We are a pool equipment brand that sells through shops and online, and we have our products made under contract. We need a tracked pool cleaning robot for owners of private pools who don't want to vacuum by hand. It is a mid-priced product: cost matters, but a leak or a broken lifting point costs us more than a dearer part.

The owner puts the robot in the water, where it must sink by itself and settle upright. It scrubs the floor and walls, collects the dirt and is lifted out by one person, still full of water. Cleaning the filter must need no tools. Pools differ, so the owner must also be able to change by hand how the robot hangs and wanders on a wall. Fingers must not reach the moving parts of the pump from above.

The robot runs from our existing poolside supply and its 18 m floating cable, which has three cores: plus, minus and data. It lives in chlorinated water and dries in the sun.

| Target or limit | Value |
|---|---|
| Yearly volume | 20,000 |
| Size while lifted into the pool, without cable | 460 long × 480 wide × 510 mm high |
| Dry mass without cable | 12.5 kg at most |
| Lift out of the pool, full | 260 N |
| Water depth and protection | 5 m, IP68 |
| Water temperature | 6 to 35 °C |
| Supply | 24 V DC under load, 7.5 A limit |
| Robot's rated power | 150 W at most |
| Water through a clean filter | at least 14 m³/h |
| Particles held | 60 micron and larger |
| Travel on the floor | at least 10 m/min |
| Walls | climbs vertical tile |
| Openings over the pump | stop a 12 mm test finger |

**Design reasoning**

**Heavy on land, almost weightless in water**

Two requirements pull against each other. The robot must sink, yet climb a wall with whatever force the pump can press it there. So its weight in water must be a few newtons, out of a dry weight of 100 N or more.

A sealed hull fails at once. The 260 N lift less about 100 N of robot leaves some 16 litres of water inside. Keep that water out and the robot floats. I therefore let the casing flood and seal only the motors and electronics. Foam trims the rest: two pieces under the hood displace 0.48 litre and four in the rollers 0.74 litre, together 12 N before their own weight. I estimate about 3 N left in water, and 4.3 N once the last air is out. Every 100 cm³ of trapped air takes away 1 N, so the duct's rim has two notches that vent the hood, and the rollers have flood holes.

The handle carries two foam-filled floats of about 1.3 litres together. Hinged 213 mm above the floor, it pulls the top upward and keeps the robot upright. Its pivot pins slide in slots, and a sprung latch on each side gives four places, 15 and 45 mm either side of the middle. With the ends set apart by 90 mm over 372 mm, the bar stands nearly 14 degrees askew. That is the owner's adjustment on the wall. A fixed handle would be simpler but would give none.

**Where the water goes**

Water enters two slots in the bottom lid, passes the filter from inside to outside and leaves upward through the pump. The jet then presses the robot onto whatever surface it drives on.

A flat screen over the lid would have 199 × 286 mm, or 0.057 m². A felt bag that rises in two pockets beside the motor box has a wall of about 0.17 m² in the same casing and also stores the dirt. I choose the bag, in 50 micron felt. Wire hoops hold it up, and a plastic lattice keeps it off the motor box.

The impeller is 75 mm across with a 15 mm hub and 38 mm pitch. At 2,800 rpm, pitch times speed times annulus gives 1.77 m/s × 0.00424 m² = 27 m³/h without slip. I expect 16 m³/h through a clean bag at 0.17 N m, against 0.2 N m rated. The jet's momentum in the duct is only 4.4 kg/s × 0.94 m/s = 4 N. With the suction under the lid I estimate 10 N on the wall, so 4.3 N of weight needs a friction coefficient of 0.43. This is the design's thinnest margin. Soft foam rings on the rollers are there for grip.

**Two tracks, two motors**

One drive motor for both tracks would save a gearmotor but could not turn the robot on the spot. Two let the controller steer by speed, with a gyro for heading.

Each gearmotor gives 2 N m at 70 rpm. A 16-tooth pulley with 11 mm pitch moves the track at 12.3 m/min. Its pitch radius is 28 mm, so each track pulls 71 N rated and 178 N at the 5 N m peak. Grip on the wall gives out long before torque does. At the peak, the 4 mm key presses the acetal pulley with about 730 N over 1.3 × 21 mm, or 27 MPa.

The track wheels have 20 teeth and turn at 56 rpm. The brushes, pressed down to a radius of 44.5 mm, run at 15.7 m/min and scrub by the difference. Guide wheels wrap the TPU track round the pulley and stretch it by 1.3 %, which replaces a tensioner.

Each roller pair turns on one 8 mm stainless axle, held in the side panels and by a centre support. If the full 260 N rests on four wheels, 65 N acts about 15 mm from the middle of the panel's socket: 1 N m, or 19 MPa in the axle. The track's pull governs: 178 N in both its runs adds 5.3 N m, or 106 MPa, against a yield of about 205 MPa.

**Keeping 5 m of water out**

Three separately sealed motors would each need a sealed cable. One glass-filled polypropylene box holds all three and the board, with three shaft exits and one cable socket. Its flange screws lie outside the gasket, and no screw pierces the wall. The pressure is 0.05 MPa. Across the box's 96 mm, one lid rib with 27 mm of plate carries 1.35 N/mm, which gives about 17 MPa.

The fast pump shaft has two pressure-type seals with grease between them. Each slow drive shaft has one seal of the same type.

Plastic holds heat in, so the pump motor is bolted to an anodised aluminium plate whose neck stands in the water. I estimate that 25 W leaves there. With the drives lightly loaded, the other 24 W through a wall of 1.1 W/K warms the inside by 22 K, to 57 °C in the warmest pool.

The pump takes 3.5 A and the drives, at rated load, 1.2 A each: 5.9 A, or 142 W at 24 V. The controller throttles the pump to hold peaks under 7.5 A and the lasting current to 6.25 A, and stops a jammed motor. The pump's plugs have three poles and the drives' two, so a pump lead swapped with a drive lead closes no circuit. A ribbed clamp on the box takes the lead's pull before the socket does. The lead leaves through the left panel. Beyond it a foam egg buoys the lead, and a swivel joins it to the 18 m cable.

**The lift and the shells**

The lift runs from the grip tube through two arms and pins into the slots of the side panels. Deep ribs above and beside each slot spread 130 N into the panel. Four tabs per panel pass into the casing and are screwed from below, two to the frame and two to the tie bars.

When the robot comes out, water standing 250 mm deep presses on the 218 × 333 mm lid with about 180 N. Two quarter-turn toggles carry it on tongues that pass through the frame's wall. Rubber intake flaps keep the dirt in, while four drain flaps let clean water out.

At 20,000 a year, injection moulds pay for nearly all the plastic pieces. Sunlit shells and the handle are ASA, inner structure is mostly ABS, and plain bearings, pulleys and guide wheels are acetal. Mouldings need draft, mostly half a degree to one degree, and even walls, 2.6 mm on the outer panels. One shoulder, arm and latch shape serves both sides; the left panel adds a cable hole to the right panel's shape. Roller tubes are sawn from PVC pipe and bored at the ends, because pipe bores vary too much for a cemented plug.

**Putting it together and getting back in**

The motor unit is closed first and set on the frame's posts. The guard, lead, hood and grille follow, then the shoulders with their tie bars. Pulleys, rollers and tracks go on from each side and the panels trap them. The finished handle slides onto the pins' tongues and takes two screws. The lid with its bag is latched in from below, and the lead gets its float and swivel last.

To reach the bag, the owner needs only the two toggles. For a brush or track, a workshop removes the lid, the handle and a panel. The motor unit lifts out once the casing is off.

**Check against the brief**

- Size: met, 415 × 432 × 455 mm over brushes, arms and upright handle; folded down, the handle adds to the length.
- Mass: met by estimate, 10 to 11 kg; motors alone are 4.05 kg.
- Lift of 260 N: missed. I estimate 23 MPa in the arms and 29 MPa in the panels. ASA yields near 45 MPa, so a jerk that doubles the load, to 46 and 58 MPa, could break them: the arms and the panels round the slots must be made deeper until they bear it, which adds some mass and takes part of the 48 mm still free in the width. The shoulders leave the panels' ribs no room inward, so the new depth has to be worked out together with the slots, pins and latches, and then proved by a pull test.
- Depth and IP68: to be tested. The single drive seals are the doubtful point. Ordinary lip seals are meant for 0.05 MPa at most, which leaves nothing in hand at 5 m, so each drive shaft has a pressure-type seal like the pump's, at the cost of some friction. It has no second seal behind it. As a leak costs you more than a dearer part, this stays open: a second seal needs 7 mm more boss, a wider hole for it in the shoulder and a shorter pulley hub.
- Temperature: to be tested at 35 °C; the board's air has little in hand below my 60 °C limit and would pass it if the drives ran long at rated load. A temperature sensor on the board therefore makes the controller pause the motors at 58 °C, until the air is back at 50 °C.
- Supply: met, 5.9 A with the drives at rated load; the controller holds peaks under 7.5 A. For the data core I still need your supply's protocol.
- Rated power: met, 142 W with a clean bag. With a full one the pump draws more and would pass 150 W, so the controller holds the lasting current to 150 / 24 = 6.25 A, which costs some flow.
- Flow: to be tested, 16 m³/h expected.
- Particles: to be tested; the felt's 50 micron is a nominal rating.
- Travel: met, 12.3 m/min at rated speed.
- Sinking upright: to be tested; trapped air is the risk. About 430 cm³ would keep the robot afloat, and the hood would need larger vents.
- Walls: to be tested; slimy tile may defeat it, and then the foam rings must grip better.
- Finger: met, the grille's openings are about 8.5 mm wide.
- Filter without tools: met, by two toggles.
- Wall adjustment by hand: not shown. At the full 14 degrees each arm must spring out about 3 mm to clear the panel; if that is too stiff by hand, the dishes at the slots' ends must be deeper.
- Chlorine and sun: to be tested. ASA suits the sun, but chlorine slowly attacks acetal, also in the pivot pins; if they turn brittle, they need another material. The latch springs, drawn in 304 steel, must become 316.
- Volume: the processes suit 20,000 a year.
- Cost: not costed. Three motors and many moulds dominate it, and the glued handle must be replaced whole.

The model that follows still lacks the stronger arms and panels and the 316 latch springs. Please don't release it for tooling before they are changed.

design.py (build123d, millimetres) builds the pieces and their assembly, and ends with product, the parts list, where each made piece names the folder of its shop programs. Its other words: bodies: what moves as one, the first standing still; joins: how the copies of a body hold; joints: a tree, each at 0 in the pose drawn; after: joints that move first; holds_by: the pair that keeps a setting, or hand, or load; lifted: off the floor for this move; stops: copies that meet at the end of a range; couples: gears, screws, belts and cables; rolls: how it runs on the floor; springs: their two ends; cables: drawn only; order: each copy with the way it comes from, and how far; show: about six seconds of the product at work; comes_out: pulls right out; slack: loose by nature, but captive; along: threaded on before the wire is fixed; limbs: a latch, tab or flap that bends as part of its piece; yearly: how many are made in a year; spec: the ratings, loads, sizes and flows of such a product; turn: leaves its place by turning; drives: what moves each axis. Part 1 of 3:

FILE: design.py
"""Tracked pool cleaning robot with two drive motors, a pump, a filter bag and a floating handle.

The robot travels along x; y runs across it. The pieces of its two sides are drawn lying flat:
x along the robot, y upward and z outward from the robot's middle plane. RIGHT and LEFT stand them up.
"""
from functools import cache
from math import acos, atan2, cos, degrees, hypot, pi, radians, sin, sqrt, tan

from build123d import *


# Mouldings and fasteners
WALL = 2.6
DRAFT = 1  # degrees, on faces that show
SLIM = 0.55  # degrees, on ribs, bores and long walls
SEAT = 0.75  # degrees, on spigots, their bores and teeth
BORE = 0.65  # degrees, round motor shafts
SHUT_OFF = 3  # degrees, in windows where the mould's halves meet
RIB = 1.6
COVE, ROOT_R = WALL / 2, 1  # in inside corners between walls, and at the roots of ribs and bosses
SCREW_L, PILOT_L, CLEAR_L, BOSS_L = 4.2, 3.3, 4.6, 8.6  # thread-forming screws, ISO 7049
SCREW_M, PILOT_M, CLEAR_M, BOSS_M = 3.5, 2.8, 3.9, 7.4
SCREW_S, PILOT_S, CLEAR_S, BOSS_S = 2.9, 2.3, 3.2, 6.2
SCREW_LENGTH, SCREW_S_LENGTH, PIVOT_SCREW_LENGTH, THREAD_DEPTH = 13, 9.5, 32, 10
M4_LENGTH, WASHER_T = 12, 0.8

# Tracks; the robot stands on their lower runs
PITCH, LUGS = 11, 45
WHEEL_TEETH, PULLEY_TEETH = 20, 16
WHEEL_R, PULLEY_R = WHEEL_TEETH * PITCH / 2 / pi, PULLEY_TEETH * PITCH / 2 / pi
BAND, TOOTH_H, LUG_H, LUG_W, LUG_NECK, NECK_H = 4, 4, 7.5, 12, 7, 2.4
TREAD = BAND / 2 + LUG_H  # from the pitch line to the tread
AXLE_X, AXLE_Z = 162, WHEEL_R + TREAD
TRACK_IN, TRACK_OUT, TOOTH_OUT, LUG_OVERHANG = 174, 197, 195, 1
FLANGE_OUT, HUB_END, SOCKET_END = 173.5, 189, 192
DRIVE_Z = 125
GUIDE_X, GUIDE_Z, GUIDE_R, GUIDE_PIN = 64, 90, 22, 12.2
GUIDE_IN, GUIDE_OUT = 172, 199
GUIDE_BITE = 4  # the track is drawn at its free length; each guide wheel presses it this much further in, which stretches it by 1.3 %
TRACK_PATH = [
    (AXLE_X, AXLE_Z, WHEEL_R), (GUIDE_X, GUIDE_Z, GUIDE_BITE - GUIDE_R - TREAD), (0, DRIVE_Z, PULLEY_R),
    (-GUIDE_X, GUIDE_Z, GUIDE_BITE - GUIDE_R - TREAD), (-AXLE_X, AXLE_Z, WHEEL_R),
]

# Rollers; the floor presses the fins in by 1, and the blades and the sponge rings by 0.5
AXLE_D, AXLE_END, AXLE_BORE, AXLE_CHAMFER = 8, 202.5, 8.3, 0.8
TUBE_D, TUBE_WALL, TUBE_IN, TUBE_OUT = 50, 2.4, 7, 169
TUBE_BORE, TUBE_SEAT = TUBE_D - 2 * TUBE_WALL, 45.6  # EN ISO 1452 pipe comes with 44.2 to 45.4, so its ends are bored
KEY_W, KEY_L, PLUG_L, BUSH_D = 8, 10, 16, 13.2
ROLLER_SPOKES, FLOOD_D, FLOOD_R, BUSH_FLOOD_R = 6, 6, 16, 21  # the flood holes lie between the spokes
LINER_D, LINER_L, LINER_FLANGE = 10, 9.5, 15  # an ISO 3547 flanged plain bearing
ROLLER_FLOAT = (44, 10, TUBE_IN + PLUG_L + 0.5, TUBE_OUT - PLUG_L - 0.5)  # outside, bore, from, to
BRUSH_R, BLADE_R, SLEEVE_R, BRUSH_OUT = 45.5, 45, 27.5, 167
FIN_ROWS, FIN_T, FIN_SLIT = 14, 1.8, 1.2
BLADE_W, BLADE_T, BLADE_PITCH = 7, 2.4, 16
RING_D, RING_IN, RING_W = 90, 107, 26
SUPPORT_R, SUPPORT_HALF, SUPPORT_X, BRACKET_T = 37, 4, 117.5, 3.2
TUBE_END_FACE, LINER_SEAT = SUPPORT_HALF + 0.6, SUPPORT_HALF + 1.3
LINER_END = LINER_SEAT + LINER_L - 0.6

# Frame, hood and shoulders
FRAME_X, FRAME_Y, FRAME_BOTTOM, FRAME_PARTING, FRAME_TOP, FRAME_WALL = 108.5, 166, 10, 66, 110, 3.5
LEDGE_Z, APRON = 26.3, 5.2  # below the ledge the walls step out round the lid
STEP_Z = LEDGE_Z + BRACKET_T
PROFILE = [(107, 143, 55), (48.5, 234, 60), (-48.5, 234, 60), (-107, 143, 55)]  # over the shoulders' rims
TOP_Z, NOSE_Z = PROFILE[1][1] + PROFILE[1][2], PROFILE[0][1]
RIM, RIM_IN, HOOD_END, SHOULDER_R = 3.5, 118, 122, 40
HOOD_Z, HOOD_WALL, HOOD_EDGE = TOP_Z - RIM, 2.3, 108.1
HOOD_CROWN = HOOD_WALL + HOOD_END * tan(radians(SLIM))  # the wall in the middle
OUTLET_D, GRILLE_D, GRILLE_T, VANES, GRILLE_SCREW_X = 84, 106, 3.6, 12, 47.5
VENT_X, VENT_Z, VENT_D = 44, 52, 30
LOW_TAB, HIGH_TAB = (95, 43, 155), (82, 188, 147)  # the panels' tabs: x, height, and their screws' y
TAB_W, TAB_ROOT, TAB_WEB = 14, 3.6, 12
TIE_X, TIE_Z, TIE_W, TIE_END = HIGH_TAB[0], 196, 16, FRAME_Y - WALL
BODY_FLOAT = (44, TIE_W - 1, 180)  # outside, bore, length
LEAD_D, LEAD_Z, GROMMET_HOLE = 10, 179, 14

# Side panels
ARCH_TOP, ARCH_FACE, ARCH_END = 169, 206, (162, 44, 27)
ARCH_RISE = ARCH_TOP - ARCH_END[1]
ARCH_R = (ARCH_END[0] ** 2 + ARCH_RISE ** 2 - ARCH_END[2] ** 2) / (2 * (ARCH_RISE - ARCH_END[2]))
ARCH = [ARCH_END, (0, ARCH_TOP - ARCH_R, ARCH_R), (-ARCH_END[0], *ARCH_END[1:])]
TOWER_TOP, TOWER_FACE, TOWER_X, TOWER_R, TOWER_FOOT = 254, 189.5, 53, 16, 80
TOWER_SPREAD = TOWER_X + (TOWER_TOP - TOWER_R - TOWER_FOOT) * tan(radians(30))
TOWER = [(TOWER_SPREAD, TOWER_FOOT, TOWER_R), (TOWER_X, TOWER_TOP - TOWER_R, TOWER_R),
         (-TOWER_X, TOWER_TOP - TOWER_R, TOWER_R), (-TOWER_SPREAD, TOWER_FOOT, TOWER_R)]
FENDER_Z, SKIRT_IN, SEAM_Z = 90, 199.5, 96
RUB_W, RUB_H = 9, 2.6
SLOT_END, SLOT_H, RECESS_R, RECESS_DEPTH = 45, 15.4, 16, 4.3
COMB_BACK = TOWER_FACE - RECESS_DEPTH - WALL

# Handle and its latches
PIVOT_X, PIVOT_Z, PIN_D = 15, 213, 14.8
TONGUE_W, TONGUE_L, TONGUE_H = 8, 10, 2.6  # on the pivot pin's end
ARM_LENGTH, ARM_FACE, ARM_WALL, ARM_BOSS_D = 209, 216, 2.5, 25
ARM_BOSS_END, ARM_SEAT, COLLAR_IN, FLOAT_OUT = 190.2, 212, 192, 200
OVAL_X, HEAD_R = 20, 31.5
HEAD = [(OVAL_X, ARM_LENGTH, HEAD_R), (-OVAL_X, ARM_LENGTH, HEAD_R)]
ARM = [(0, 0, ARM_BOSS_D / 2), (32.6, 171, -8), *HEAD, (-32.6, 171, -8)]
ARM_EDGE = [(176, COLLAR_IN), (95, 204.3), (-13, 204.5)]  # the open side of the leg: height, z
ARM_RIB_FOOT, ARM_RIB_COVE = (5.3, 9.3), 12  # where the side ribs end in the pivot's boss, and the ribs' radius there
GRIP_R, GRIP_Y, GRIP_WALL = 17, ARM_LENGTH + 14.5, 2.5
GRIP = [(0, GRIP_Y, GRIP_R), (GRIP_R - 6, GRIP_Y + 9, 6), (6 - GRIP_R, GRIP_Y + 9, 6)]
CAP_R, HORN_R, CAP_IN, CAP_OUT, LAP = 32, 6, 50, 100, 5
HORN_X = GRIP_R + 0.2 + HORN_R
HORN_Y = ARM_LENGTH + sqrt((CAP_R - HORN_R) ** 2 - (HORN_X - OVAL_X) ** 2)
FLOAT = [(OVAL_X, ARM_LENGTH, CAP_R), (HORN_X, HORN_Y, HORN_R), (0, GRIP_Y, -GRIP_R - 0.2),
         (-HORN_X, HORN_Y, HORN_R), (-OVAL_X, ARM_LENGTH, CAP_R)]
COMB_X, COMB_BOTTOM, COMB_TOP, COMB_T = 37, 197.5, 218, 3.8
BUTTON_X, NOTCH_FLOOR, LATCH_TRAVEL, STEM_BACK = 16, 227.5, 14, 175.5
STEM_WINDOW = (PIVOT_X, PIVOT_X + PIN_D / 2 + 0.3)  # in the comb: from, to
SPRING_D, SPRING_WIRE, SPRING_X, SPRING_SEAT, SHELF_T = 9, 0.7, 18, 169, 3.5
KEEPER_X, KEEPER_Y, KEEPER_Z = 31.2, 178, STEM_BACK - 0.3
LIFT_RIB_X, LIFT_RIB_Y, LIFT_RIB_FOOT = SLOT_END + 12, NOTCH_FLOOR - 1.2, 172
LIP_WEBS = (10, 20, 30, 40)  # they tie the slot's lip to the rib above it
NOTCH_BACK, STEM_GAP = STEM_BACK + 3.6, BUTTON_X + 7  # the ribs round the button's notch end in front of the latch's stems

# Motor unit
BOX_X, BOX_Y, BOX_WALL, BOX_R = 48, 147.5, 3.5, 7
BOX_Z, BOX_LOW, BOX_HIGH, BOX_STEP = 90, 166, 209, 48
ROOF_IN, BOX_COVE = BOX_HIGH - BOX_WALL, BOX_WALL / 2
BOX_FLANGE, BOX_FLANGE_T, BOX_LID_T = 11.5, 4, 3.5
BOX_SCREWS = [(s * 55, y) for s in (1, -1) for y in range(-135, 136, 54)] + [(x, s * 154.3) for s in (1, -1) for x in (38, -38)]
POSTS = [(x, y) for x in (68, -68) for y in (153, -153)]
EAR_T, EAR_H, EAR_R, GATE_X = 4, 22, 7.2, -47
CORD, GROOVE_W, GROOVE_DEPTH = 3, 4, 2.3
SHAFT_D, SHAFT_FLAT, NOSE_D, SEAL_D, SEAL_W = 8, 3, 14, 22, 7  # the pump's
DRIVE_SHAFT_D, DRIVE_NOSE_D, PULLEY_HUB = 12, 18, 20
SHAFT_KEY, SHAFT_KEY_L, KEYSEAT, KEYWAY = 4, 25, 2.5, 1.8  # DIN 6885 A
MOTOR_FACE, MOTOR_L, MOTOR_D, MOTOR_SQUARE, MOTOR_FLANGE, GEARBOX_D = 143.2, 102, 63, 64, 8, 58
MOTOR_CAP = (5 - MOTOR_L, 12 - MOTOR_L)  # from the flange's face
SADDLE_Y, SADDLE_R, SADDLE_X, CUSHION_D, CUSHION_T = MOTOR_FACE + sum(MOTOR_CAP) / 2, 32.1, 26, 65, 2.5
DRIVE_SEAL, PULLEY_IN, SHAFT_END = 149, 162, 190
SHAFT_KEY_Z = (PULLEY_IN + SHAFT_END) / 2
PUMP_D, PUMP_L, PUMP_BOLTS, ARMATURE_D = 70, 104, 50, 44
PLATE_D, PLATE_T, NECK_D, NECK_THREAD, NECK_PITCH, NECK_TOP = 60, 4, 34, 32, 1.5, 20
NECK_GROOVE, NECK_RELIEF = (30.9, 6.3, 9), (29.6, 10.5, 13)  # across, from, to
PUMP_FACE, PUMP_SEAL, COLLAR_TOP = ROOF_IN - PLATE_T, 5, BOX_HIGH + 4.5
IMPELLER_D, IMPELLER_Z, IMPELLER_H, IMPELLER_PITCH, IMPELLER_HUB = 75, 234, 22, 38, 15  # 16 m3/h through the bag at 0.17 N m
BLADE_SWEEP, BLADE_RAMP, IMPELLER_T, IMPELLER_EDGE = 70, 10, 2.4, 1
BLADE_ROOT = 2  # a blade is so many times as thick in the hub as at its tip
DUCT_D, DUCT_BOTTOM, DUCT_PARTING, DUCT_FOOT = 77.6, 231, 270, 221
DUCT_TOP = HOOD_Z - HOOD_CROWN - 0.1
DUCT_POSTS = [(36, 36), (-36, -36)]
AIR_NOTCH_W, AIR_NOTCH_H = 12, 5
SOCKET_Y, SOCKET_D, SOCKET_L, PLUG_Z, PLUG_TOP = -126, 20, 10, 223, 244
SOCKET_PINS = {"plus": (3, -2), "minus": (-3, -2), "data": (-1, -6)}
CLAMP_X, CLAMP_Y, CLAMP_Z, CLAMP_T, CLAMP_PITCH, CLAMP_BITE = 11, 125, LEAD_Z + 6, 3, 9, 1.2
BOARD_W, BOARD_L, BOARD_T, BOARD_Y, BOARD_Z = 80, 68, 1.6, -86.5, 197
BOARD_HOLES = [(x, y) for x in (35, -35) for y in (29, -29)]
HEADERS = {"right": (20, -27), "left": (-20, -27), "pump": (0, -27)}  # on the board
POLES = {"right": 2, "left": 2, "pump": 3}  # the pump's plugs are wider, with the middle pole empty: a lead on the wrong header closes no circuit
HEADER_H, PLUG_END, LEAD_PITCH = 9, 16, 3.96
INLET, INLET_PITCH, INLET_PEG, INLET_H, INLET_END = (0, 24), 5.7, (8.02, -3.18), 14.8, 26  # Molex Mega-Fit 76829-0004
SACHET = (29.5, 90)
GUARD_X, GUARD_Y, GUARD_T = 64.5, 158, 2.5

# Bottom lid and bag
LID_X, LID_Y, LID_Z, LID_T, LID_RIM = 109, 166.5, 22, 3, 42
INTAKE_X, INTAKE_Y, INTAKE_W, INTAKE_L, INTAKE_TOP, NOZZLE_Z = 70, 50, 24, 120, 32, 12
LID_GATE = (INTAKE_X - INTAKE_W / 2 - 2.7, 0)
FLAP_T, STRIP_X, STRIP_W, STRIP_T, STRIP_PITCH = 1.5, 90, 9, 1, 50
WIRE_D, WIRE_X, WIRE_Y, WIRE_R, WIRE_FOOT = 3, 84, 134, 12, 26
BAG_T, BAG_X, BAG_Y, BAG_TOP, BAG_SADDLE = 1.5, 101, 144.5, 150, 62
HEM_TOP = LID_Z + LID_T + BAG_T  # the frame's ledge squeezes the felt by 0.2
BAG_HALF = [(BAG_X - 20, LID_RIM + 3, 20), (WIRE_X, BAG_TOP - 10, 10), (62, BAG_SADDLE + 6, -6)]
BAG = [(BAG_X - 20, 0, 20), *BAG_HALF, *[(-x, z, r) for x, z, r in reversed(BAG_HALF)], (20 - BAG_X, 0, 20)]
ELASTIC_T, ELASTIC_W, ELASTIC_GRIP = 1, 8, 0.2
WIRE_TOP = BAG_TOP - BAG_T - WIRE_D / 2 - 0.1
TOGGLE_Y, TOGGLE_T, TOGGLE_R, TOGGLE_W, TOGGLE_PIVOT, TOGGLE_TAIL = 138, 3.9, 35, 14, 7, 8
TOGGLE_Z = LID_Z - ELASTIC_T - TOGGLE_T
STOP_D, STOP_REACH = 4, 17

# Lead outside the robot
EGG_D, EGG_L, EGG_AT, EGG_HEADING = 50, 78, (-507, -30), 42
EGG_TONGUE = (28, 13, 10)  # long, from the axis, high
EGG_BORE, SLEEVE_L = 12, 66
SWIVEL_D, SWIVEL_L, SWIVEL_AT = 36, 90, (-566, -125)

RIGHT = Rot(90, 0, 0)
LEFT = Rot(0, 0, 180) * RIGHT
SIDES = (RIGHT, LEFT)
ENDS = (Rot(0, 0, 0), Rot(0, 0, 180))
OVER = Rot(180, 0, 0)
UP = (Align.CENTER, Align.CENTER, Align.MIN)
CUT = Mode.SUBTRACT


def lean(height, angle=SLIM):
    """How far a drafted wall moves in over its height."""
    return abs(height) * tan(radians(angle))


def wrap(circles, grow=0, z=0, plane=Plane.XY):
    """The sketch drawn taut, anticlockwise, round circles (x, y, r); a negative r is a hollow bend."""
    pairs = list(zip(circles, circles[1:] + circles[:1]))
    ways = [atan2(v - y, u - x) - acos(round((r - s) / hypot(u - x, v - y), 12)) for (x, y, r), (u, v, s) in pairs]
    on = lambda c, way: Vector(c[0] + (c[2] + grow) * cos(way), c[1] + (c[2] + grow) * sin(way))
    with BuildSketch(plane.offset(z)) as sketch:
        with BuildLine():
            for k, (here, there) in enumerate(pairs):
                turn = (ways[k] - ways[k - 1]) % (2 * pi) - 2 * pi * (here[2] < 0)
                ThreePointArc(on(here, ways[k - 1]), on(here, ways[k] - turn / 2), on(here, ways[k]))
                if (on(here, ways[k]) - on(there, ways[k])).length > 0.01:
                    Line(on(here, ways[k]), on(there, ways[k]))
        make_face()
    face = sketch.sketch.face()
    return face if face.normal_at().dot(plane.z_dir) > 0 else -face


def corners(x0, x1, y0, y1, r):
    """The four corner circles of a rounded rectangle, for wrap."""
    return [(x1 - r, y0 + r, r), (x1 - r, y1 - r, r), (x0 + r, y1 - r, r), (x0 + r, y0 + r, r)]


def oblong(x, y, r):
    """The same, centred, from its half sizes."""
    return corners(-x, x, -y, y, r)


def outline(points, plane=Plane.XZ):
    """A sketch of straight lines; on Plane.XZ its points are (radius, z), to revolve."""
    with BuildSketch(plane) as sketch:
        Polygon(*points, align=None)
    return sketch.sketch.face()


def radial(angle, x=0, y=0):
    """The upright plane that runs out from (x, y) at that angle."""
    return Plane((x, y, 0), (cos(radians(angle)), sin(radians(angle)), 0), (sin(radians(angle)), -cos(radians(angle)), 0))


def draw(circles, root, tip, grow=0, draft=SLIM, mode=Mode.ADD):
    """Extrudes a wrapped sketch from z = root to z = tip; it narrows toward the tip."""
    return extrude(wrap(circles, grow, root), tip - root, taper=draft, mode=mode)


def rib(a, b, root, tip, thick=RIB, mode=Mode.ADD):
    """A drafted rib from point a to point b."""
    return draw([(*a, thick / 2), (*b, thick / 2)], root, tip, mode=mode)


def boss(d, root, tip, mode=Mode.ADD, draft=SLIM):
    """A round boss or core pin at the current locations, d across at its root."""
    r, small = d / 2, d / 2 - lean(tip - root, draft)
    with Locations((0, 0, min(root, tip))):
        if draft:
            Cone(*((r, small) if tip > root else (small, r)), abs(tip - root), align=UP, mode=mode)
        else:
            Cylinder(r, abs(tip - root), align=UP, mode=mode)


def hole(d, z0, z1):
    """A straight hole at the current locations."""
    boss(d, z0, z1, CUT, 0)


def pilot(d, mouth, floor):
    """A screw's hole at the current locations: straight where the thread forms, drafted beyond."""
    end = mouth + (THREAD_DEPTH if floor > mouth else -THREAD_DEPTH)
    hole(d, mouth, end)
    boss(d, end, floor, CUT, SEAT)


def block(x0, x1, y0, y1, z0, z1, mode=Mode.ADD):
    with Locations((x0, y0, z0)):
        Box(x1 - x0, y1 - y0, z1 - z0, align=Align.MIN, mode=mode)


def spokes(count, r0, r1, root, tip, thick=RIB, start=0):
    """Radial ribs round the z axis."""
    with BuildPart() as spoke:
        rib((r0, 0), (r1, 0), root, tip, thick)
    with PolarLocations(0, count, start):
        add(spoke.part)


def top_edges(builder, end=-1):
    return builder.edges().group_by(Axis.Z)[end]


def roots(builder, *floors):
    """The inside corners in which walls stand on the floors at these heights."""
    level = [face for z in floors for face in builder.faces().filter_by(Plane.XY).filter_by_position(Axis.Z, z - 0.01, z + 0.01)]
    walled = lambda edge, up: any(builder.part.is_inside(edge @ 0.5 + (up + (edge % 0.5).cross(up) * s) * 0.1) for s in (1, -1))
    return ShapeList(edge for face in level for edge in face.edges() if walled(edge, face.normal_at()))


# ---------------------------------------------------------------- body

def tab_half(z):
    """Half the thickness of a panel's tab, this far from the robot's middle plane."""
    return TAB_ROOT / 2 - lean(ARCH_FACE - WALL - z)


def tab_section(x, y):
    return corners(x - TAB_W / 2, x + TAB_W / 2, y - TAB_ROOT / 2, y + TAB_ROOT / 2, 1)


def tab_foot(x, y, half):
    """A tab between its two webs, with round corners."""
    web, inner, clear = 1.1, TAB_W / 2 - 1.1 - COVE, half + 0.05 + COVE
    side = [(inner, -clear, -COVE), (TAB_W / 2, -TAB_WEB / 2, web), (TAB_W / 2, TAB_WEB / 2, web), (inner, clear, -COVE)]
    return [(x + s * u, y + s * v, r) for s in (1, -1) for u, v, r in side]


def tab_windows(x, y, inside, mode=Mode.ADD):
    """The openings that a panel's two tabs pass, with a lead-in; they are 0.15 clear all round at the wall's inner face."""
    for s in (1, -1):
        draw(tab_section(s * x, y), FRAME_Y, inside, tab_half(inside) - TAB_ROOT / 2 + 0.15 + lean(FRAME_Y - inside, 6), 6, mode)


@cache
def frame_windows():
    """The openings in a side wall: two for the panel's tabs, the slot for the lid's toggle, and two drains."""
    z0, z1 = FRAME_Y - FRAME_WALL - 0.5, FRAME_Y + 1
    with BuildPart() as part:
        tab_windows(*LOW_TAB[:2], z0)
        block(-TOGGLE_W / 2 - 1, TOGGLE_R - 8, TOGGLE_Z, TOGGLE_Z + TOGGLE_T + 0.3, LID_Y + 1, z1 + APRON)
        with Locations((VENT_X, VENT_Z), (-VENT_X, VENT_Z)):
            boss(4, z0, z1, draft=0)
            with PolarLocations(VENT_D / 2 - 5, 6):
                boss(8, z0, z1, draft=0)
    return part.part


@cache
def guide_pins():
    """The two hollow pins on a side wall; the ends of their gussets set the guide wheels' place."""
    tip = ARCH_FACE - WALL - 0.5
    with BuildPart() as pin:
        boss(GUIDE_PIN, FRAME_Y, tip, draft=SLIM)
        chamfer(top_edges(pin), 0.7)
        spokes(4, GUIDE_PIN / 2 - 0.5, GUIDE_PIN / 2 + 1.5, FRAME_Y, GUIDE_IN - 0.4, 2.4)
        boss(GUIDE_PIN - 4.6, tip, FRAME_Y, CUT)
    with BuildPart() as part:
        with Locations((GUIDE_X, GUIDE_Z), (-GUIDE_X, GUIDE_Z)):
            add(pin.part)
    return part.part


@cache
def make_frame():
    """An open box. The motor unit stands on its four posts, and the lid closes it from below, against a ledge."""
    low, high = lean(FRAME_PARTING - LEDGE_Z), lean(FRAME_TOP - FRAME_PARTING)
    room = oblong(FRAME_X - FRAME_WALL, FRAME_Y - FRAME_WALL, 1.5)
    inside, apron_x, apron_y = FRAME_Y - FRAME_WALL, FRAME_X + APRON, FRAME_Y + APRON
    whole = lambda half: half + [(-x, z) for x, z in reversed(half)]
    tab_x, tab_z, screw_y = LOW_TAB
    with BuildPart() as bracket:  # a centre support's foot lies between these two
        tongue = corners(FRAME_X - 2, SUPPORT_X + 5, -6, 6, 2)
        draw(tongue, STEP_Z, LEDGE_Z)
        draw(tongue, FRAME_PARTING - BRACKET_T, FRAME_PARTING)
    with BuildPart() as part:
        extrude(outline(whole([(FRAME_X, STEP_Z), (FRAME_X - lean(FRAME_TOP - STEP_Z), FRAME_TOP)])), FRAME_Y, both=True)
        extrude(outline(whole([(apron_x - lean(STEP_Z - FRAME_BOTTOM), FRAME_BOTTOM), (apron_x, STEP_Z)])), apron_y, both=True)
        extrude(outline(whole([(apron_y, STEP_Z), (FRAME_Y - 1, STEP_Z + 0.3)]), Plane.YZ), FRAME_X - 0.5, both=True)
        with Locations(*ENDS):
            add(bracket.part)
        draw(room, LEDGE_Z, FRAME_PARTING, low, mode=CUT)
        draw(room, FRAME_TOP, FRAME_PARTING, high, mode=CUT)
        draw(oblong(LID_X, LID_Y, 2), FRAME_BOTTOM, LEDGE_Z, ELASTIC_T + 0.8, DRAFT, CUT)
        for x, y in POSTS:
            rib((x, y), (x, y / abs(y) * inside), FRAME_PARTING, BOX_Z, 2.8)
        with Locations(*POSTS):
            boss(9.4, FRAME_PARTING, BOX_Z)
            hole(PILOT_L, FRAME_PARTING, BOX_Z)
        for sx, sy in ((1, 1), (1, -1), (-1, 1), (-1, -1)):  # the panels' lower tabs are screwed up against these bosses
            rib((sx * tab_x, sy * screw_y), (sx * tab_x, sy * inside), FRAME_PARTING, tab_z + 4, 2.8)
            rib((sx * tab_x, sy * screw_y), (sx * (FRAME_X - FRAME_WALL), sy * screw_y), FRAME_PARTING, tab_z + 4, 2.8)
            with Locations((sx * tab_x, sy * screw_y)):
                boss(9.4, FRAME_PARTING, tab_z + tab_half(screw_y + 4.5))
                hole(PILOT_L, FRAME_PARTING, tab_z)
        with Locations(*SIDES):
            add(guide_pins())
            add(frame_windows(), mode=CUT)
        with Locations((SUPPORT_X, 0), (-SUPPORT_X, 0)):
            hole(CLEAR_M, LEDGE_Z, FRAME_PARTING)
    return part.part


def frame_inside(z):
    """Where the inner face of the frame's side wall lies at this height, from its outer face; inward is negative."""
    return lean(z - FRAME_PARTING) - FRAME_WALL


@cache
def make_drain_flap():
    """An umbrella valve: suction shuts it, and the water in the lifted robot pushes it open."""
    neck = frame_inside(VENT_Z) - 0.1
    with BuildPart() as part:
        revolve(outline([(0, 2.4), (4, 2.4), (VENT_D / 2 + 3, 1), (VENT_D / 2 + 3, 0), (1.95, 0), (1.95, neck),
                         (2.5, neck), (1.4, neck - 3), (0, neck - 3)]), Axis.Z)
    return part.part


@cache
def hood_room(s):
    """The room under the half of the hood on side s of y; it narrows toward the middle."""
    with BuildPart() as part:
        draw(PROFILE, -HOOD_END, 0, -RIM - HOOD_WALL)
    return SIDES[s < 0] * part.part


@cache
def make_hood():
    """The middle of the casing; its edges lie under the shoulders' rims."""
    with BuildPart() as part:
        extrude(wrap(PROFILE, -RIM, plane=Plane.XZ), HOOD_END, both=True)
        for s in (1, -1):
            add(hood_room(s), mode=CUT)
        block(-HOOD_EDGE, HOOD_EDGE, -HOOD_END, HOOD_END, 0, FRAME_TOP, CUT)
        boss(OUTLET_D + 0.2, HOOD_Z, HOOD_Z - 5, CUT, DRAFT)
        with Locations((GRILLE_SCREW_X, 0), (-GRILLE_SCREW_X, 0)):
            hole(CLEAR_M, HOOD_Z - 5, HOOD_Z)
    return part.part


@cache
def shoulder_body(depth=0):
    """The shoulder's solid shape, less a skin of that depth."""
    start, face = (HOOD_END if not depth else RIM_IN - 2), FRAME_Y - depth
    grow = -RIM - depth + lean(HOOD_END - start, DRAFT)
    with BuildPart() as chin:  # under the ledge the shoulder runs square out to the side panel
        draw(PROFILE, start, face, grow + 0.3, DRAFT)
        draw(corners(-200, 200, 0, FRAME_TOP + 0.8 - depth, 5), start, face, 0, DRAFT, Mode.INTERSECT)
    with BuildPart() as part:
        draw(PROFILE, start, face + 0.3, grow, DRAFT)
        fillet(top_edges(part), SHOULDER_R - depth)
        split(bisect_by=Plane.XY.offset(face), keep=Keep.BOTTOM)
        add(chin.part)
        draw(corners(-PROFILE[0][0] - 6, PROFILE[0][0] + 6, 95, NOSE_Z + 6, 6), start, face, -depth, DRAFT)
    return part.part


def frame_relief():
    """Where the shoulder sits over the frame. Under each chin a rebate widens toward the rim, so that the mould's halves
    shut on a slope; the lip above it still closes on the frame."""
    mouth, lip = RIM_IN - 2, NOSE_Z - PROFILE[0][2] + RIM + 0.7
    narrow, wide = HOOD_EDGE + 0.3, HOOD_EDGE + 0.3 + lean(FRAME_Y - mouth, SHUT_OFF)
    with BuildPart() as part:
        extrude(outline([(wide, mouth), (narrow, FRAME_Y), (-narrow, FRAME_Y), (-wide, mouth)]), FRAME_TOP, both=True)
        draw(corners(-200, 200, 0, lip, 5), mouth, FRAME_Y, lean(FRAME_Y - mouth), mode=Mode.INTERSECT)
        draw(corners(-HOOD_EDGE, HOOD_EDGE, 0, FRAME_TOP + 0.15, 0.3), mouth, FRAME_Y, lean(FRAME_Y - mouth))
    return part.part


@cache
def make_shoulder():
    with BuildPart() as rim:
        draw(PROFILE, RIM_IN, HOOD_END + 1, 0, DRAFT)
        fillet(top_edges(rim), 1.2)
        draw(PROFILE, HOOD_END, HOOD_END + 4.5, -2, DRAFT)
        draw(PROFILE, RIM_IN, HOOD_END + 0.1, 0.3 - RIM, DRAFT, CUT)
    with BuildPart() as stays:  # they carry the hood's edge from inside
        for x, y, way in ((0, PROFILE[1][1], 90), *[(s * x, y, 90 - s * a) for s in (1, -1) for (x, y, _), a in ((PROFILE[1], 55), (PROFILE[0], 70), (PROFILE[0], 135))]):
            r = (PROFILE[1][2] if y > NOSE_Z else PROFILE[0][2]) - RIM
            with BuildSketch(radial(way, x, y), mode=Mode.PRIVATE) as stay:
                Polygon((r - 7, RIM_IN), (r - HOOD_WALL - 0.3, RIM_IN), (r - HOOD_WALL - 0.25, HOOD_END + 0.1), (r - 2, HOOD_END + 0.1),
                        (r - 2.3, HOOD_END + 12), (r - 4.3, HOOD_END + 19), (r - 7.4, HOOD_END + 24.5), align=None)
            with BuildPart(mode=Mode.PRIVATE) as drafted:
                extrude(stay.sketch, RIB, both=True)
                rib(*[(x + k * cos(radians(way)), y + k * sin(radians(way))) for k in (r - 9, r)], HOOD_END + 25, RIM_IN, 1.9, Mode.INTERSECT)
            add(drafted.part)
    with BuildPart() as part:
        add(shoulder_body())
        add(rim.part)
        add(shoulder_body(WALL), mode=CUT)
        add(stays.part)
        add(frame_relief(), mode=CUT)

        # a lip that laps the frame's top edge, forks that clock the tie bars, and the holes
        draw(corners(-HOOD_EDGE, HOOD_EDGE, FRAME_TOP - 4, FRAME_TOP + 3.5, 1), FRAME_Y, FRAME_Y + 1.6)
        for x, s, t in [(x, s, t) for x in (TIE_X, -TIE_X) for s in (1, -1) for t in (1, -1)]:
            rib((x + s * 6, TIE_Z + t * 2.4), (x + s * 8, TIE_Z + t * 2.4), TIE_END + 0.5, TIE_END - 3)
        tab_windows(*HIGH_TAB[:2], TIE_END, CUT)
        with Locations((TIE_X, TIE_Z), (-TIE_X, TIE_Z)):
            hole(CLEAR_L, TIE_END, FRAME_Y)
        with Locations((0, DRIVE_Z)):
            hole(PULLEY_HUB + 1, FRAME_Y - 4, FRAME_Y)
        with Locations((0, LEAD_Z)):
            hole(LEAD_D + 1, FRAME_Y - 4, FRAME_Y)
    return part.part


@cache
def make_tie_bar():
    """It draws the shoulders together over the hood's edges, and takes the screws of the panels' upper tabs. Drawn about its axis."""
    screw_y = HIGH_TAB[2]
    high = TIE_Z - HIGH_TAB[1] - tab_half(screw_y + 4)
    with BuildPart() as part:
        for s in (1, -1):
            draw(oblong(TIE_W / 2, TIE_END, 0.8), 0, s * 1.3)
            rib((0, -screw_y), (0, screw_y), 0, s * high, 2.6)
            rib((0, -BODY_FLOAT[2] / 2), (0, BODY_FLOAT[2] / 2), 0, s * TIE_W / 2, 2.6)  # the cross grips its float
            with Locations((0, screw_y), (0, -screw_y)):
                boss(BOSS_L + 0.4, 0, s * high)
        with Locations(*SIDES):
            boss(BOSS_L - 0.2, screw_y, TIE_END, draft=0)
        fillet(roots(part, 1.3, -1.3).filter_by_position(Axis.Y, -screw_y, screw_y), COVE)
        with Locations(*SIDES):
            boss(PILOT_L + 0.1, TIE_END, TIE_END - 11.5, CUT)
        with Locations((0, screw_y), (0, -screw_y)):
            for s in (1, -1):
                boss(PILOT_L + 0.1, s * high, 0, CUT)
    return part.part


@cache
def make_body_float():
    """Rigid closed-cell foam. With the floats in the handle and the rollers it trims the robot to about 3 N in water,
    so that it sinks with the air that stays under its hood."""
    outside, bore, length = BODY_FLOAT
    return ring(bore, outside, length)


@cache
def make_grille():
    """The outlet: radial vanes and two rings keep fingers from the impeller."""
    with BuildPart() as part:
        r, bore = GRILLE_D / 2, DUCT_D / 2 + 0.5
        revolve(outline([(r, 0), (r - 0.03, 1.6), (r - 2.2, GRILLE_T), (bore + 0.2, GRILLE_T), (bore, -3), (OUTLET_D / 2 - 0.4, -3), (OUTLET_D / 2 - 0.2, 0)]), Axis.Z)
        spokes(VANES, 9, bore + 0.5, -3, GRILLE_T, 2.2, 180 / VANES)
        for ring in (20, 30):
            revolve(outline([(ring - 1, -3), (ring + 1, -3), (ring + 0.9, GRILLE_T), (ring - 0.9, GRILLE_T)]), Axis.Z)
        boss(21, -3, GRILLE_T)
        boss(16, -3, GRILLE_T - 2.4, CUT)
        with Locations((GRILLE_SCREW_X, 0), (-GRILLE_SCREW_X, 0)):
            hole(CLEAR_M, 0, GRILLE_T)
            hole(7.2, GRILLE_T / 2, GRILLE_T)
    return part.part


@cache
def panel_body(depth=0):
    """The side panel's solid shape, less a skin of that depth: the arch over the track and the tower for the handle."""
    start = FRAME_Y - 2 * bool(depth)
    with BuildPart() as tower:
        draw(TOWER, start, TOWER_FACE - depth, 0.3 - depth, DRAFT)
        fillet(top_edges(tower), 10 - depth)
    with BuildPart() as part:
        draw(ARCH, start, ARCH_FACE - depth, 0.3 - depth, SLIM)
        fillet(top_edges(part), 3.6 - depth * 0.7)
        add(tower.part)
        if not depth:
            fillet(part.edges(Select.NEW), COVE)
    return part.part


def rubbing_lines():
    """Centre lines of the rubbing ribs on the arch."""
    inset = RUB_W / 2 + 1
    x, y, r = ARCH_END
    centre, turn = Vector(0, ARCH_TOP - ARCH_R), degrees(atan2(y - ARCH_TOP + ARCH_R, x))
    at = lambda a: centre + Vector(ARCH_R - inset, 0).rotate(Axis.Z, a)
    lines = [Wire([Edge.make_three_point_arc(at(76.5), at(90), at(103.5))])]
    for s in (1, -1):
        m = lambda p: Vector(s * p[0], p[1])
        flip = lambda v: m((v.X, v.Y))
        lines.append(Wire([Edge.make_three_point_arc(flip(at(40.5)), flip(at(33)), flip(at(turn))),
                           Edge.make_three_point_arc(flip(at(turn)), m((x + r - inset, y)), m((x, y - r + inset))),
                           Edge.make_line(m((x, y - r + inset)), m((120, y - r + inset)))]))
        lines.append(Wire([Edge.make_three_point_arc(m((132, 88)), m((118, 66)), m((109.5, 43)))]))
    return lines


def slot_recess(s, depth=0):
    """The dish at one end of the handle's slot, or with depth the wall behind it."""
    x0, x1, floor = COMB_X + 1.5, SLOT_END + 6, TOWER_FACE - RECESS_DEPTH - depth
    with BuildPart() as part:
        draw([(s * 20, PIVOT_Z, RECESS_R), (s * (SLOT_END + 2), PIVOT_Z, RECESS_R)], TOWER_FACE, floor, depth * 0.8, 8)
        ramp = [(s * x0, TOWER_FACE - depth), (s * x1, floor), (s * 80, floor), (s * 80, TOWER_FACE), (s * (x0 - 0.1), TOWER_FACE)]
        extrude(outline(ramp if depth else ramp[:4]), 300, both=True, mode=Mode.INTERSECT)
    return part.part


def track_relief():
    """The track runs out under the fenders."""
    with BuildPart() as part:
        draw(corners(-240, 240, -30, FENDER_Z + 1.8, 0.5), FRAME_Y - 1, SKIRT_IN, 0, 3)
    return part.part


def panel_windows():
    """The handle's slot and the notch for the latch's button, which passes its narrow end on the way in."""
    notch = BUTTON_X + 0.35
    with BuildPart() as part:
        draw([(SLOT_END, PIVOT_Z, SLOT_H / 2), (-SLOT_END, PIVOT_Z, SLOT_H / 2)], TOWER_FACE + 1, COMB_BACK - 1, 0.35, SHUT_OFF)
        draw(corners(-notch, notch, NOTCH_FLOOR, TOWER_TOP + 5, 0.8), TOWER_FACE + 1, FRAME_Y - 1, lean(TOWER_FACE + 1 - STEM_BACK, SHUT_OFF), SHUT_OFF)
    return part.part


def notch_wall():
    return corners(1 - BUTTON_X, BUTTON_X - 1, NOTCH_FLOOR - 2.3, NOTCH_FLOOR + LATCH_TRAVEL - 0.6, 0.6)


def lift_ribs():
    """Three deep ribs lead the handle's lift across the slot and round its ends into the tower's walls."""
    root, tip = TOWER_FACE - WALL + 0.5, FRAME_Y + 0.4
    with BuildPart() as uprights:
        for x in (LIFT_RIB_X, -LIFT_RIB_X):
            rib((x, LIFT_RIB_FOOT), (x, TOWER_TOP), root, tip, WALL)
    with BuildPart() as part:
        rib((-TOWER_SPREAD, LIFT_RIB_Y), (TOWER_SPREAD, LIFT_RIB_Y), root, tip, WALL)
        add(uprights.part)
        fillet(part.edges(Select.NEW).filter_by_position(Axis.Z, tip + 1, root - 1), COVE)
        add(panel_body(1), mode=Mode.INTERSECT)
    return part.part


def tab_hole(x, y, screw):
    with BuildPart() as part:
        with Locations(Pos(x, y, screw) * Rot(90, 0, 0)):
            boss(CLEAR_L, -TAB_ROOT, TAB_ROOT, draft=0)
    return part.part


@cache
def make_side_panel():
    arch_in, tower_in, half = ARCH_FACE - WALL, TOWER_FACE - WALL, SLOT_H / 2
    guides, axles = [(GUIDE_X, GUIDE_Z), (-GUIDE_X, GUIDE_Z)], [(AXLE_X, AXLE_Z), (-AXLE_X, AXLE_Z)]
    tabs = ((LOW_TAB, arch_in + 0.5), (HIGH_TAB, tower_in + 0.5))
    with BuildPart() as part:
        add(panel_body())
        add(panel_body(WALL), mode=CUT)
        add(track_relief(), mode=CUT)

        # the sockets of the guide wheels' pins and of the axles, the tabs' feet and the latch springs' seats stand on round roots
        with Locations(*guides):
            boss(GUIDE_PIN + 4, arch_in + 0.5, GUIDE_OUT + 0.4)
        with Locations(*axles):
            boss(14, arch_in, SOCKET_END)
        for (x, y, _), root in tabs:
            for s in (1, -1):
                draw(tab_foot(s * x, y, tab_half(root)), root, FRAME_Y)
        side = SPRING_D / 2 + 1.5
        for x in (SPRING_X, -SPRING_X):
            rib((x - side, SPRING_SEAT - 1.1), (x + side, SPRING_SEAT - 1.1), tower_in + 1, FRAME_Y + 0.4, 2.4)
            for u in (x + side, x - side):
                rib((u, SPRING_SEAT - 1), (u, SPRING_SEAT + 12), tower_in + 1, FRAME_Y + 0.4, 1.9)
        fillet(roots(part, arch_in, tower_in), ROOT_R)

        # the ribs that take the handle's lift, with a gap for the latch's stems
        add(lift_ribs())
        fillet(part.edges(Select.NEW).filter_by_position(Axis.Z, FRAME_Y + 1, TOWER_FACE), ROOT_R)
        draw(corners(-STEM_GAP, STEM_GAP, LIFT_RIB_Y - WALL, LIFT_RIB_Y + WALL, 0.5), FRAME_Y, NOTCH_BACK, 0, DRAFT, CUT)

        for line in rubbing_lines():
            with BuildPart(mode=Mode.PRIVATE) as rub:
                extrude(Face(line.offset_2d(RUB_W / 2)).moved(Pos(0, 0, ARCH_FACE - 2.2)), RUB_H + 2.2, dir=(0, 0, 1))
                fillet(top_edges(rub), RUB_H + 0.4)
            add(rub.part)
            extrude(Face(line.offset_2d(1.6)).moved(Pos(0, 0, arch_in - 1)), RUB_H + 0.6, dir=(0, 0, 1), mode=CUT)
        with Locations((0, LEAD_Z)):
            hole(LEAD_D, TOWER_FACE - 0.4, TOWER_FACE)
        seam_x = sqrt(ARCH_R ** 2 - (SEAM_Z - ARCH_TOP + ARCH_R) ** 2)
        with Locations((seam_x, SEAM_Z), (-seam_x, SEAM_Z)):
            boss(1.8, ARCH_FACE, FRAME_Y, CUT)

        # the handle's slot, with a lip that takes the lift, and the notch for the latch's button, with its back wall
        for s in (1, -1):
            add(slot_recess(s, WALL))
            add(slot_recess(s), mode=CUT)
            rib((s * (BUTTON_X + 1.4), NOTCH_FLOOR - 1), (s * (BUTTON_X + 1.4), TOWER_TOP - 6), tower_in + 0.5, NOTCH_BACK, 2.2)
            rib((s * (COMB_X + 1.3), KEEPER_Y - 3), (s * (COMB_X + 1.3), PIVOT_Z - half - 2), tower_in + 0.5, COMB_BACK, 2)
            for x in LIP_WEBS:
                rib((s * x, PIVOT_Z + half + 1.2), (s * x, LIFT_RIB_Y), tower_in + 0.5, COMB_BACK, 2.2)
        rib((-SLOT_END, PIVOT_Z + half + 1.2), (SLOT_END, PIVOT_Z + half + 1.2), tower_in + 0.5, COMB_BACK, 2.8)
        draw(corners(1 - BUTTON_X, BUTTON_X - 1, NOTCH_FLOOR - 2.3, NOTCH_FLOOR + 1, 0.6), NOTCH_BACK, KEEPER_Z, 0.07)
        add(panel_windows(), mode=CUT)
        draw(notch_wall(), KEEPER_Z, KEEPER_Z - 2.2)

        # a rib behind each latch spring, and the bosses of the washers that keep the latch in the panel
        for x in (SPRING_X, -SPRING_X):
            rib((x, SPRING_SEAT - 1), (x, SPRING_SEAT + 12), tower_in + 1, STEM_BACK + SPRING_D / 2 + 0.4)
        with Locations((KEEPER_X, KEEPER_Y), (-KEEPER_X, KEEPER_Y)):
            boss(BOSS_S, tower_in + 0.5, KEEPER_Z)
            hole(PILOT_S, KEEPER_Z, tower_in)

        # the sockets' bores
        with Locations(*guides):
            boss(GUIDE_PIN - 0.3, GUIDE_OUT + 0.4, arch_in, CUT, SEAT)
            boss(GUIDE_PIN + 1.1, GUIDE_OUT + 0.4, GUIDE_OUT + 1.2, CUT, 45)
        with Locations(*axles):
            boss(AXLE_D + 0.4, SOCKET_END, AXLE_END + 0.5, CUT, SEAT)
            boss(AXLE_D + 1.4, SOCKET_END, SOCKET_END + 0.6, CUT, 45)

        # four tabs pass through the frame and the shoulder and are screwed from below; their webs seat on the wall
        for (x, y, screw), root in tabs:
            for s in (1, -1):
                draw(tab_section(s * x, y), root, screw - 6, tab_half(root) - TAB_ROOT / 2)
                add(tab_hole(s * x, y, screw), mode=CUT)
        x, y = LOW_TAB[0], LOW_TAB[1]
        rib((TAB_W / 2 - x, y), (x - TAB_W / 2, y), arch_in + 0.5, arch_in - 8)
        for s in (1, -1):
            rib((s * (x + TAB_W / 2), y), (s * (AXLE_X - 6), AXLE_Z), ARCH_FACE - 0.3, SKIRT_IN + 0.5)
    return part.part


@cache
def make_cable_panel():
    """The left side panel has the hole for the lead's grommet."""
    with BuildPart() as part:
        add(make_side_panel())
        with Locations((0, LEAD_Z)):
            hole(GROMMET_HOLE, TOWER_FACE - WALL - 0.5, TOWER_FACE)
    return part.part


# ---------------------------------------------------------------- handle

def arm_relief(lift=0):
    """What lies inboard of the arm's open side."""
    with BuildSketch(Plane.YZ) as sketch:
        with BuildLine():
            edge = ThreePointArc(*[(y, z + lift) for y, z in ARM_EDGE])
            Polyline(edge @ 1, (-80, (edge @ 1).Y), (-80, 100), (320, 100), (320, COLLAR_IN + lift), edge @ 0)
        make_face()
    with BuildPart() as part:
        extrude(sketch.sketch, 150, both=True)
    return part.part


@cache
def make_arm():
    """Drawn about its pivot. An oval cup takes the float, and a spigot the grip tube."""
    inside = ARM_FACE - ARM_WALL
    with BuildPart() as part:
        draw(ARM, COLLAR_IN, ARM_FACE, 0.2, DRAFT)
        fillet(top_edges(part), 4.5)
        draw(HEAD, COLLAR_IN, FLOAT_OUT + 2, 1.3, DRAFT)
        for room in (HEAD, [(0, 0, ARM_BOSS_D / 2), (20, 174, 4.5), (-20, 174, 4.5)]):
            with BuildPart(mode=Mode.PRIVATE) as pocket:
                draw(room, COLLAR_IN, inside, 0.2 - ARM_WALL, DRAFT)
                fillet(top_edges(pocket), 1.5)
            add(pocket.part, mode=CUT)
        draw(HEAD, COLLAR_IN, FLOAT_OUT, -1.15, mode=CUT)
        add(arm_relief(), mode=CUT)
        root = inside + 0.5
        rib((0, 10), (0, 177), root, COLLAR_IN, 1.8)
        for s in (1, -1):
            for a, b in (((8.4, 50), (8.4, 134)), ((8.4, 134), (11.5, 147)), ((11.5, 147), (16, 156)), ((16, 156), (21.4, 158)), ((8.4, 50), ARM_RIB_FOOT)):
                rib((s * a[0], a[1]), (s * b[0], b[1]), root, COLLAR_IN + 4, 1.7)
        with Locations(*[(x, y) for x in (8.4, -8.4) for y in (87, 128)]):
            boss(9, root, COLLAR_IN)
            boss(5.6, COLLAR_IN, inside, CUT)
        with BuildPart(mode=Mode.PRIVATE) as rib_relief:  # the three ribs rise into the pivot's boss in a cove
            add(arm_relief())
            split(bisect_by=Plane.ZX.offset(ARM_RIB_FOOT[1]))
            fillet(rib_relief.edges().group_by(Axis.Y)[0].sort_by(Axis.Z)[-1], ARM_RIB_COVE)
        add(rib_relief.part, mode=CUT)

        # the pivot's boss; the pin's tongue slides into its slot from the bar's side, and the lift bears on the slot's end
        boss(ARM_BOSS_D - 1.6, inside + 0.1, ARM_BOSS_END, draft=SEAT)
        boss(ARM_BOSS_D - 5.4, ARM_BOSS_END, inside, CUT, SEAT)
        boss(14.6, root, ARM_SEAT - ARM_WALL, draft=SEAT)
        boss(BOSS_L + 0.4, root, ARM_BOSS_END)
        flank, end = TONGUE_W / 2 + 0.1, -TONGUE_L / 2 - 0.1
        for s in (1, -1):
            rib((s * (flank + 0.9), -8.6), (s * (flank + 0.9), 8.6), root, ARM_BOSS_END, 2.6)
        rib((-flank - 0.9, end - 0.9), (flank + 0.9, end - 0.9), root, ARM_BOSS_END, 2.6)
        rib((0, -9.8), (0, 9.8), root, ARM_BOSS_END, 2.6)
        draw(corners(-flank, flank, end, ARM_BOSS_D, 0.6), ARM_BOSS_END, ARM_BOSS_END + TONGUE_H, lean(TONGUE_H, SHUT_OFF), SHUT_OFF, CUT)
        hole(CLEAR_L, ARM_BOSS_END, ARM_FACE)
        boss(10, ARM_FACE, ARM_SEAT, CUT, 3)

        # the spigot and the ribs that the grip tube and the float stop on
        with BuildPart(mode=Mode.PRIVATE) as spigot:
            draw(GRIP, root, FLOAT_OUT - 22, 0.08 - GRIP_WALL)
            draw(GRIP, FLOAT_OUT - 22, root, -GRIP_WALL - 1.9, mode=CUT)
        add(spigot.part)
        fillet(part.edges(Select.NEW), 0.8)  # the cup's wall runs close beside it
        rib((0, ARM_LENGTH - HEAD_R + 2), (0, GRIP_Y - GRIP_R + 3), root, FLOAT_OUT, 1.8)
        for s in (1, -1):
            rib((s * (GRIP_R - 3.5), GRIP_Y), (s * (OVAL_X + 26), GRIP_Y - 1), root, FLOAT_OUT, 1.8)
    return part.part


@cache
def make_grip():
    with BuildPart() as part:
        extrude(wrap(GRIP), FLOAT_OUT, both=True)
        extrude(wrap(GRIP, -GRIP_WALL), FLOAT_OUT, both=True, mode=CUT)
    return part.part


@cache
def make_float_shell():
    """The grip tube lies in its channel; its tongue is glued into the cap."""
    with BuildPart() as part:
        draw(FLOAT, CAP_OUT, FLOAT_OUT, -0.9)
        draw(FLOAT, CAP_OUT, CAP_OUT - LAP, -1.5)
        draw(FLOAT, CAP_OUT - LAP, FLOAT_OUT - 2.4, -3.2, mode=CUT)
        fillet(roots(part, FLOAT_OUT - 2.4), COVE)
    return part.part

@cache
def make_float_cap():
    """Drawn with its mouth at z = 0."""
    length = CAP_OUT - CAP_IN
    with BuildPart() as part:
        draw(FLOAT, 0, length)
        fillet(top_edges(part), 3.5)
        with BuildPart(mode=Mode.PRIVATE) as room:
            draw(FLOAT, 0, length - 2.4, -2.4)
            fillet(top_edges(room), 1.2)
        add(room.part, mode=CUT)
        draw(FLOAT, 0, LAP + 0.2, -1.4, mode=CUT)
    return part.part


@cache
def make_float_core():
    with BuildPart() as part:
        draw(FLOAT, CAP_OUT, FLOAT_OUT - 2.6, -3.5, DRAFT)
        draw(FLOAT, CAP_OUT, CAP_IN + 2.6, -3.5, DRAFT)
    return part.part


@cache
def make_pivot_pin():
    """Its head lies behind the latch's comb and its journal in the slot; the flats of its tongue keep it from turning in the arm."""
    head, neck, end = COMB_BACK - 0.3, ARM_BOSS_END - 0.2, ARM_BOSS_END + TONGUE_H
    with BuildPart() as part:
        revolve(outline([(0, head - 3), (9.8, head - 3), (9.7, head), (PIN_D / 2, head), (PIN_D / 2 - 0.1, neck), (0, neck)]), Axis.Z)
        draw(oblong(TONGUE_W / 2, TONGUE_L / 2, 2), neck, end, 0, SHUT_OFF)
        boss(PILOT_L + 0.15, end, head - 3, CUT)
        with PolarLocations(4.5, 6):
            boss(2.2, head - 3, neck - 2, CUT, DRAFT)
    return part.part


def comb_sketch(z):
    """The comb has a notch for the pin each side of the middle; beyond its ends the pin stands at the slot's ends."""
    notch = PIN_D / 2 + 0.3
    with BuildSketch(Plane.XY.offset(z)) as sketch:
        with Locations((0, (COMB_BOTTOM + COMB_TOP) / 2)):
            RectangleRounded(2 * COMB_X, COMB_TOP - COMB_BOTTOM, 1.5)
        with Locations((PIVOT_X, PIVOT_Z + 6.3), (-PIVOT_X, PIVOT_Z + 6.3)):
            SlotCenterToCenter(20, 2 * notch, rotation=90, mode=CUT)
        for s in (1, -1):  # the mould reaches the stems through these
            with Locations((s * sum(STEM_WINDOW) / 2, COMB_BOTTOM + SHELF_T)):
                Rectangle(STEM_WINDOW[1] - STEM_WINDOW[0], 14, align=(Align.CENTER, Align.MIN), mode=CUT)
        with Locations((0, LEAD_Z + LATCH_TRAVEL)):  # room for the lead's grommet
            Circle(GROMMET_HOLE / 2 + 2, mode=CUT)
    return sketch.sketch


@cache
def make_latch():
    """The thumb presses the ribbed button, and the comb sinks below the slot."""
    x, low, high, face = BUTTON_X - 0.3, NOTCH_FLOOR + LATCH_TRAVEL, TOWER_TOP - 1, TOWER_FACE - 0.5
    skin = lambda depth: wrap(corners(low - 30, high + 0.1, STEM_BACK - 30, face, 9), -depth, plane=Plane.YZ)
    with BuildPart() as button:
        draw(corners(-x, x, low, high, 0.8), STEM_BACK, face)
        extrude(skin(0), BUTTON_X, both=True, mode=Mode.INTERSECT)
        with BuildPart(mode=Mode.PRIVATE) as grooves:
            for k in range(5):
                block(1.5 - x, x - 1.5, low + 1 + 1.8 * k, low + 2 + 1.8 * k, STEM_BACK + 2, face)
            extrude(skin(0.8), BUTTON_X, both=True, mode=CUT)
        add(grooves.part, mode=CUT)
        with BuildPart(mode=Mode.PRIVATE) as room:
            draw(corners(2.4 - x, x - 2.4, low + 2.2, high - 2.4, 0.8), STEM_BACK, face)
            extrude(skin(2.8), BUTTON_X, both=True, mode=Mode.INTERSECT)
    with BuildPart() as part:
        extrude(comb_sketch(COMB_BACK), COMB_T, taper=SLIM)
        for s in (1, -1):
            span = lambda a, b: sorted((s * a, s * b))
            shelf = corners(*span(SPRING_X - 6, SPRING_X + 6), COMB_BOTTOM, COMB_BOTTOM + SHELF_T, 0.8)  # a spring's seat; it rides on the shoulder
            draw(shelf, COMB_BACK, FRAME_Y + 0.4)
            block(*span(BUTTON_X - 0.6, BUTTON_X + 6), COMB_BOTTOM + 1, TOWER_TOP - WALL, STEM_BACK, STEM_BACK + 3)  # a stem stops under the panel's top wall
            draw(corners(*span(BUTTON_X - 0.6, BUTTON_X + 6), COMB_BOTTOM + 1, COMB_BOTTOM + SHELF_T + 0.4, 0.3), STEM_BACK, COMB_BACK + COMB_T)
            leg = corners(*span(COMB_X - 2.5, COMB_X - 0.1), KEEPER_Y - 4, COMB_BOTTOM + 2, 0.8)  # it slides under a washer
            draw(leg, STEM_BACK, COMB_BACK + COMB_T)
            draw(corners(*span(COMB_X - 2.6, COMB_X), COMB_BOTTOM, COMB_BOTTOM + 3, 0.5), COMB_BACK, STEM_BACK)
            with Locations(Pos(s * SPRING_X, COMB_BOTTOM + 1, STEM_BACK) * Rot(90, 0, 0)):
                boss(4, 0, 7, draft=3)
        add(button.part)
        add(room.part, mode=CUT)
    return part.part


@cache
def make_latch_spring():
    with BuildPart() as part:
        boss(SPRING_D, 0, COMB_BOTTOM - SPRING_SEAT, draft=0)
        hole(SPRING_D - 2 * SPRING_WIRE, 0, COMB_BOTTOM - SPRING_SEAT)
    return part.part


# ---------------------------------------------------------------- tracks and rollers

@cache
def track_teeth():
    """The place of each tooth on the pitch line, with y pointing out of the loop; every second one has a lug."""
    line = wrap(TRACK_PATH).outer_wire()
    count = 2 * LUGS
    places = [(line @ (k / count), line % (k / count)) for k in range(count)]
    turn = 180 if sum(p.cross(t).Z for p, t in places) > 0 else 0
    return [Pos(p) * Rot(0, 0, degrees(atan2(t.Y, t.X)) + turn) for p, t in places]


def in_mesh(x, y, toward):
    """The place of a toothed wheel, turned so that its first gap holds a tooth of the track."""
    tooth = min((t.position for t in track_teeth()), key=lambda p: (p - Vector(x, y) - Vector(toward)).length)
    return Pos(x, y) * Rot(0, 0, degrees(atan2(tooth.Y - y, tooth.X - x)))


@cache
def make_track():
    # moulded in the shape in which it lies, not as a round ring
    root, neck = BAND / 2, LUG_NECK / 2
    with BuildSketch() as lug:
        with Locations((0, (root + NECK_H + TREAD) / 2)):
            RectangleRounded(LUG_W, LUG_H - NECK_H, 1.6)
    with BuildSketch(Plane.XY.offset(TRACK_IN - LUG_OVERHANG)) as heads:
        with Locations(*track_teeth()[::2]):
            add(lug.sketch)
    with BuildSketch(Plane.XY.offset(TRACK_IN)) as band:
        add(wrap(TRACK_PATH, root))
        add(wrap(TRACK_PATH, -root), mode=CUT)
        with Locations(*track_teeth()[::2]):
            Polygon((neck, 0), (neck, root + NECK_H + 1), (-neck, root + NECK_H + 1), (-neck, 0), align=None)
    with BuildSketch(Plane.XY.offset(TRACK_IN)) as teeth:
        with Locations(*track_teeth()):
            Polygon((2.5, -0.6), (-2.5, -0.6), (-1.6, -root - TOOTH_H), (1.6, -root - TOOTH_H), align=None)
    with BuildPart() as part:
        extrude(band.sketch, TRACK_OUT - TRACK_IN, dir=(0, 0, 1))
        extrude(heads.sketch, TRACK_OUT - TRACK_IN + 2 * LUG_OVERHANG, dir=(0, 0, 1))
        extrude(teeth.sketch, TOOTH_OUT - TRACK_IN - 0.3, dir=(0, 0, 1))
    return part.part


def toothed_rim(count, pitch_r, flange_in):
    """Adds a flange and a rim with teeth for the track; the teeth have round tips and roots."""
    tip, gap, half, crest = pitch_r - BAND / 2 - 0.08, pitch_r - BAND / 2 - TOOTH_H - 0.4, 1.9, 0.8
    foot = sqrt((gap + 0.1 + COVE) ** 2 - (half + COVE) ** 2)
    tooth = [(foot, -half - COVE, -COVE), (tip - crest, crest - half, crest), (tip - crest, half - crest, crest), (foot, half + COVE, -COVE)]
    turns = [(2 * k + 1) * pi / count for k in range(count)]
    with BuildPart(mode=Mode.PRIVATE) as rim:
        boss(2 * (pitch_r + 1.5), flange_in, FLANGE_OUT)
        draw([(u * cos(a) - v * sin(a), u * sin(a) + v * cos(a), r) for a in turns for u, v, r in tooth], FLANGE_OUT, TOOTH_OUT, draft=SEAT)
        fillet(roots(rim, FLANGE_OUT), 0.9)  # the track's edge runs beside it
        boss(2 * gap - 4.2, TOOTH_OUT, FLANGE_OUT, CUT, SEAT)
    add(rim.part)
    return gap - 1.8


def tube_plug(root, tip):
    """Adds the spigot that is solvent-cemented into a roller tube."""
    r, way = TUBE_SEAT / 2 - 0.03, 1 if tip > root else -1
    revolve(outline([(r - 2.4, root), (r, root), (r - lean(PLUG_L - 1.2, SEAT), tip - way * 1.2), (r - 0.7, tip), (r - 2.2, tip)]), Axis.Z)


def flood_holes(r, root, tip):
    """Cuts the holes by which a roller lets its air out as the robot sinks, and its water as it is lifted."""
    with PolarLocations(r, ROLLER_SPOKES, 180 / ROLLER_SPOKES):
        boss(FLOOD_D, root, tip, CUT, DRAFT)
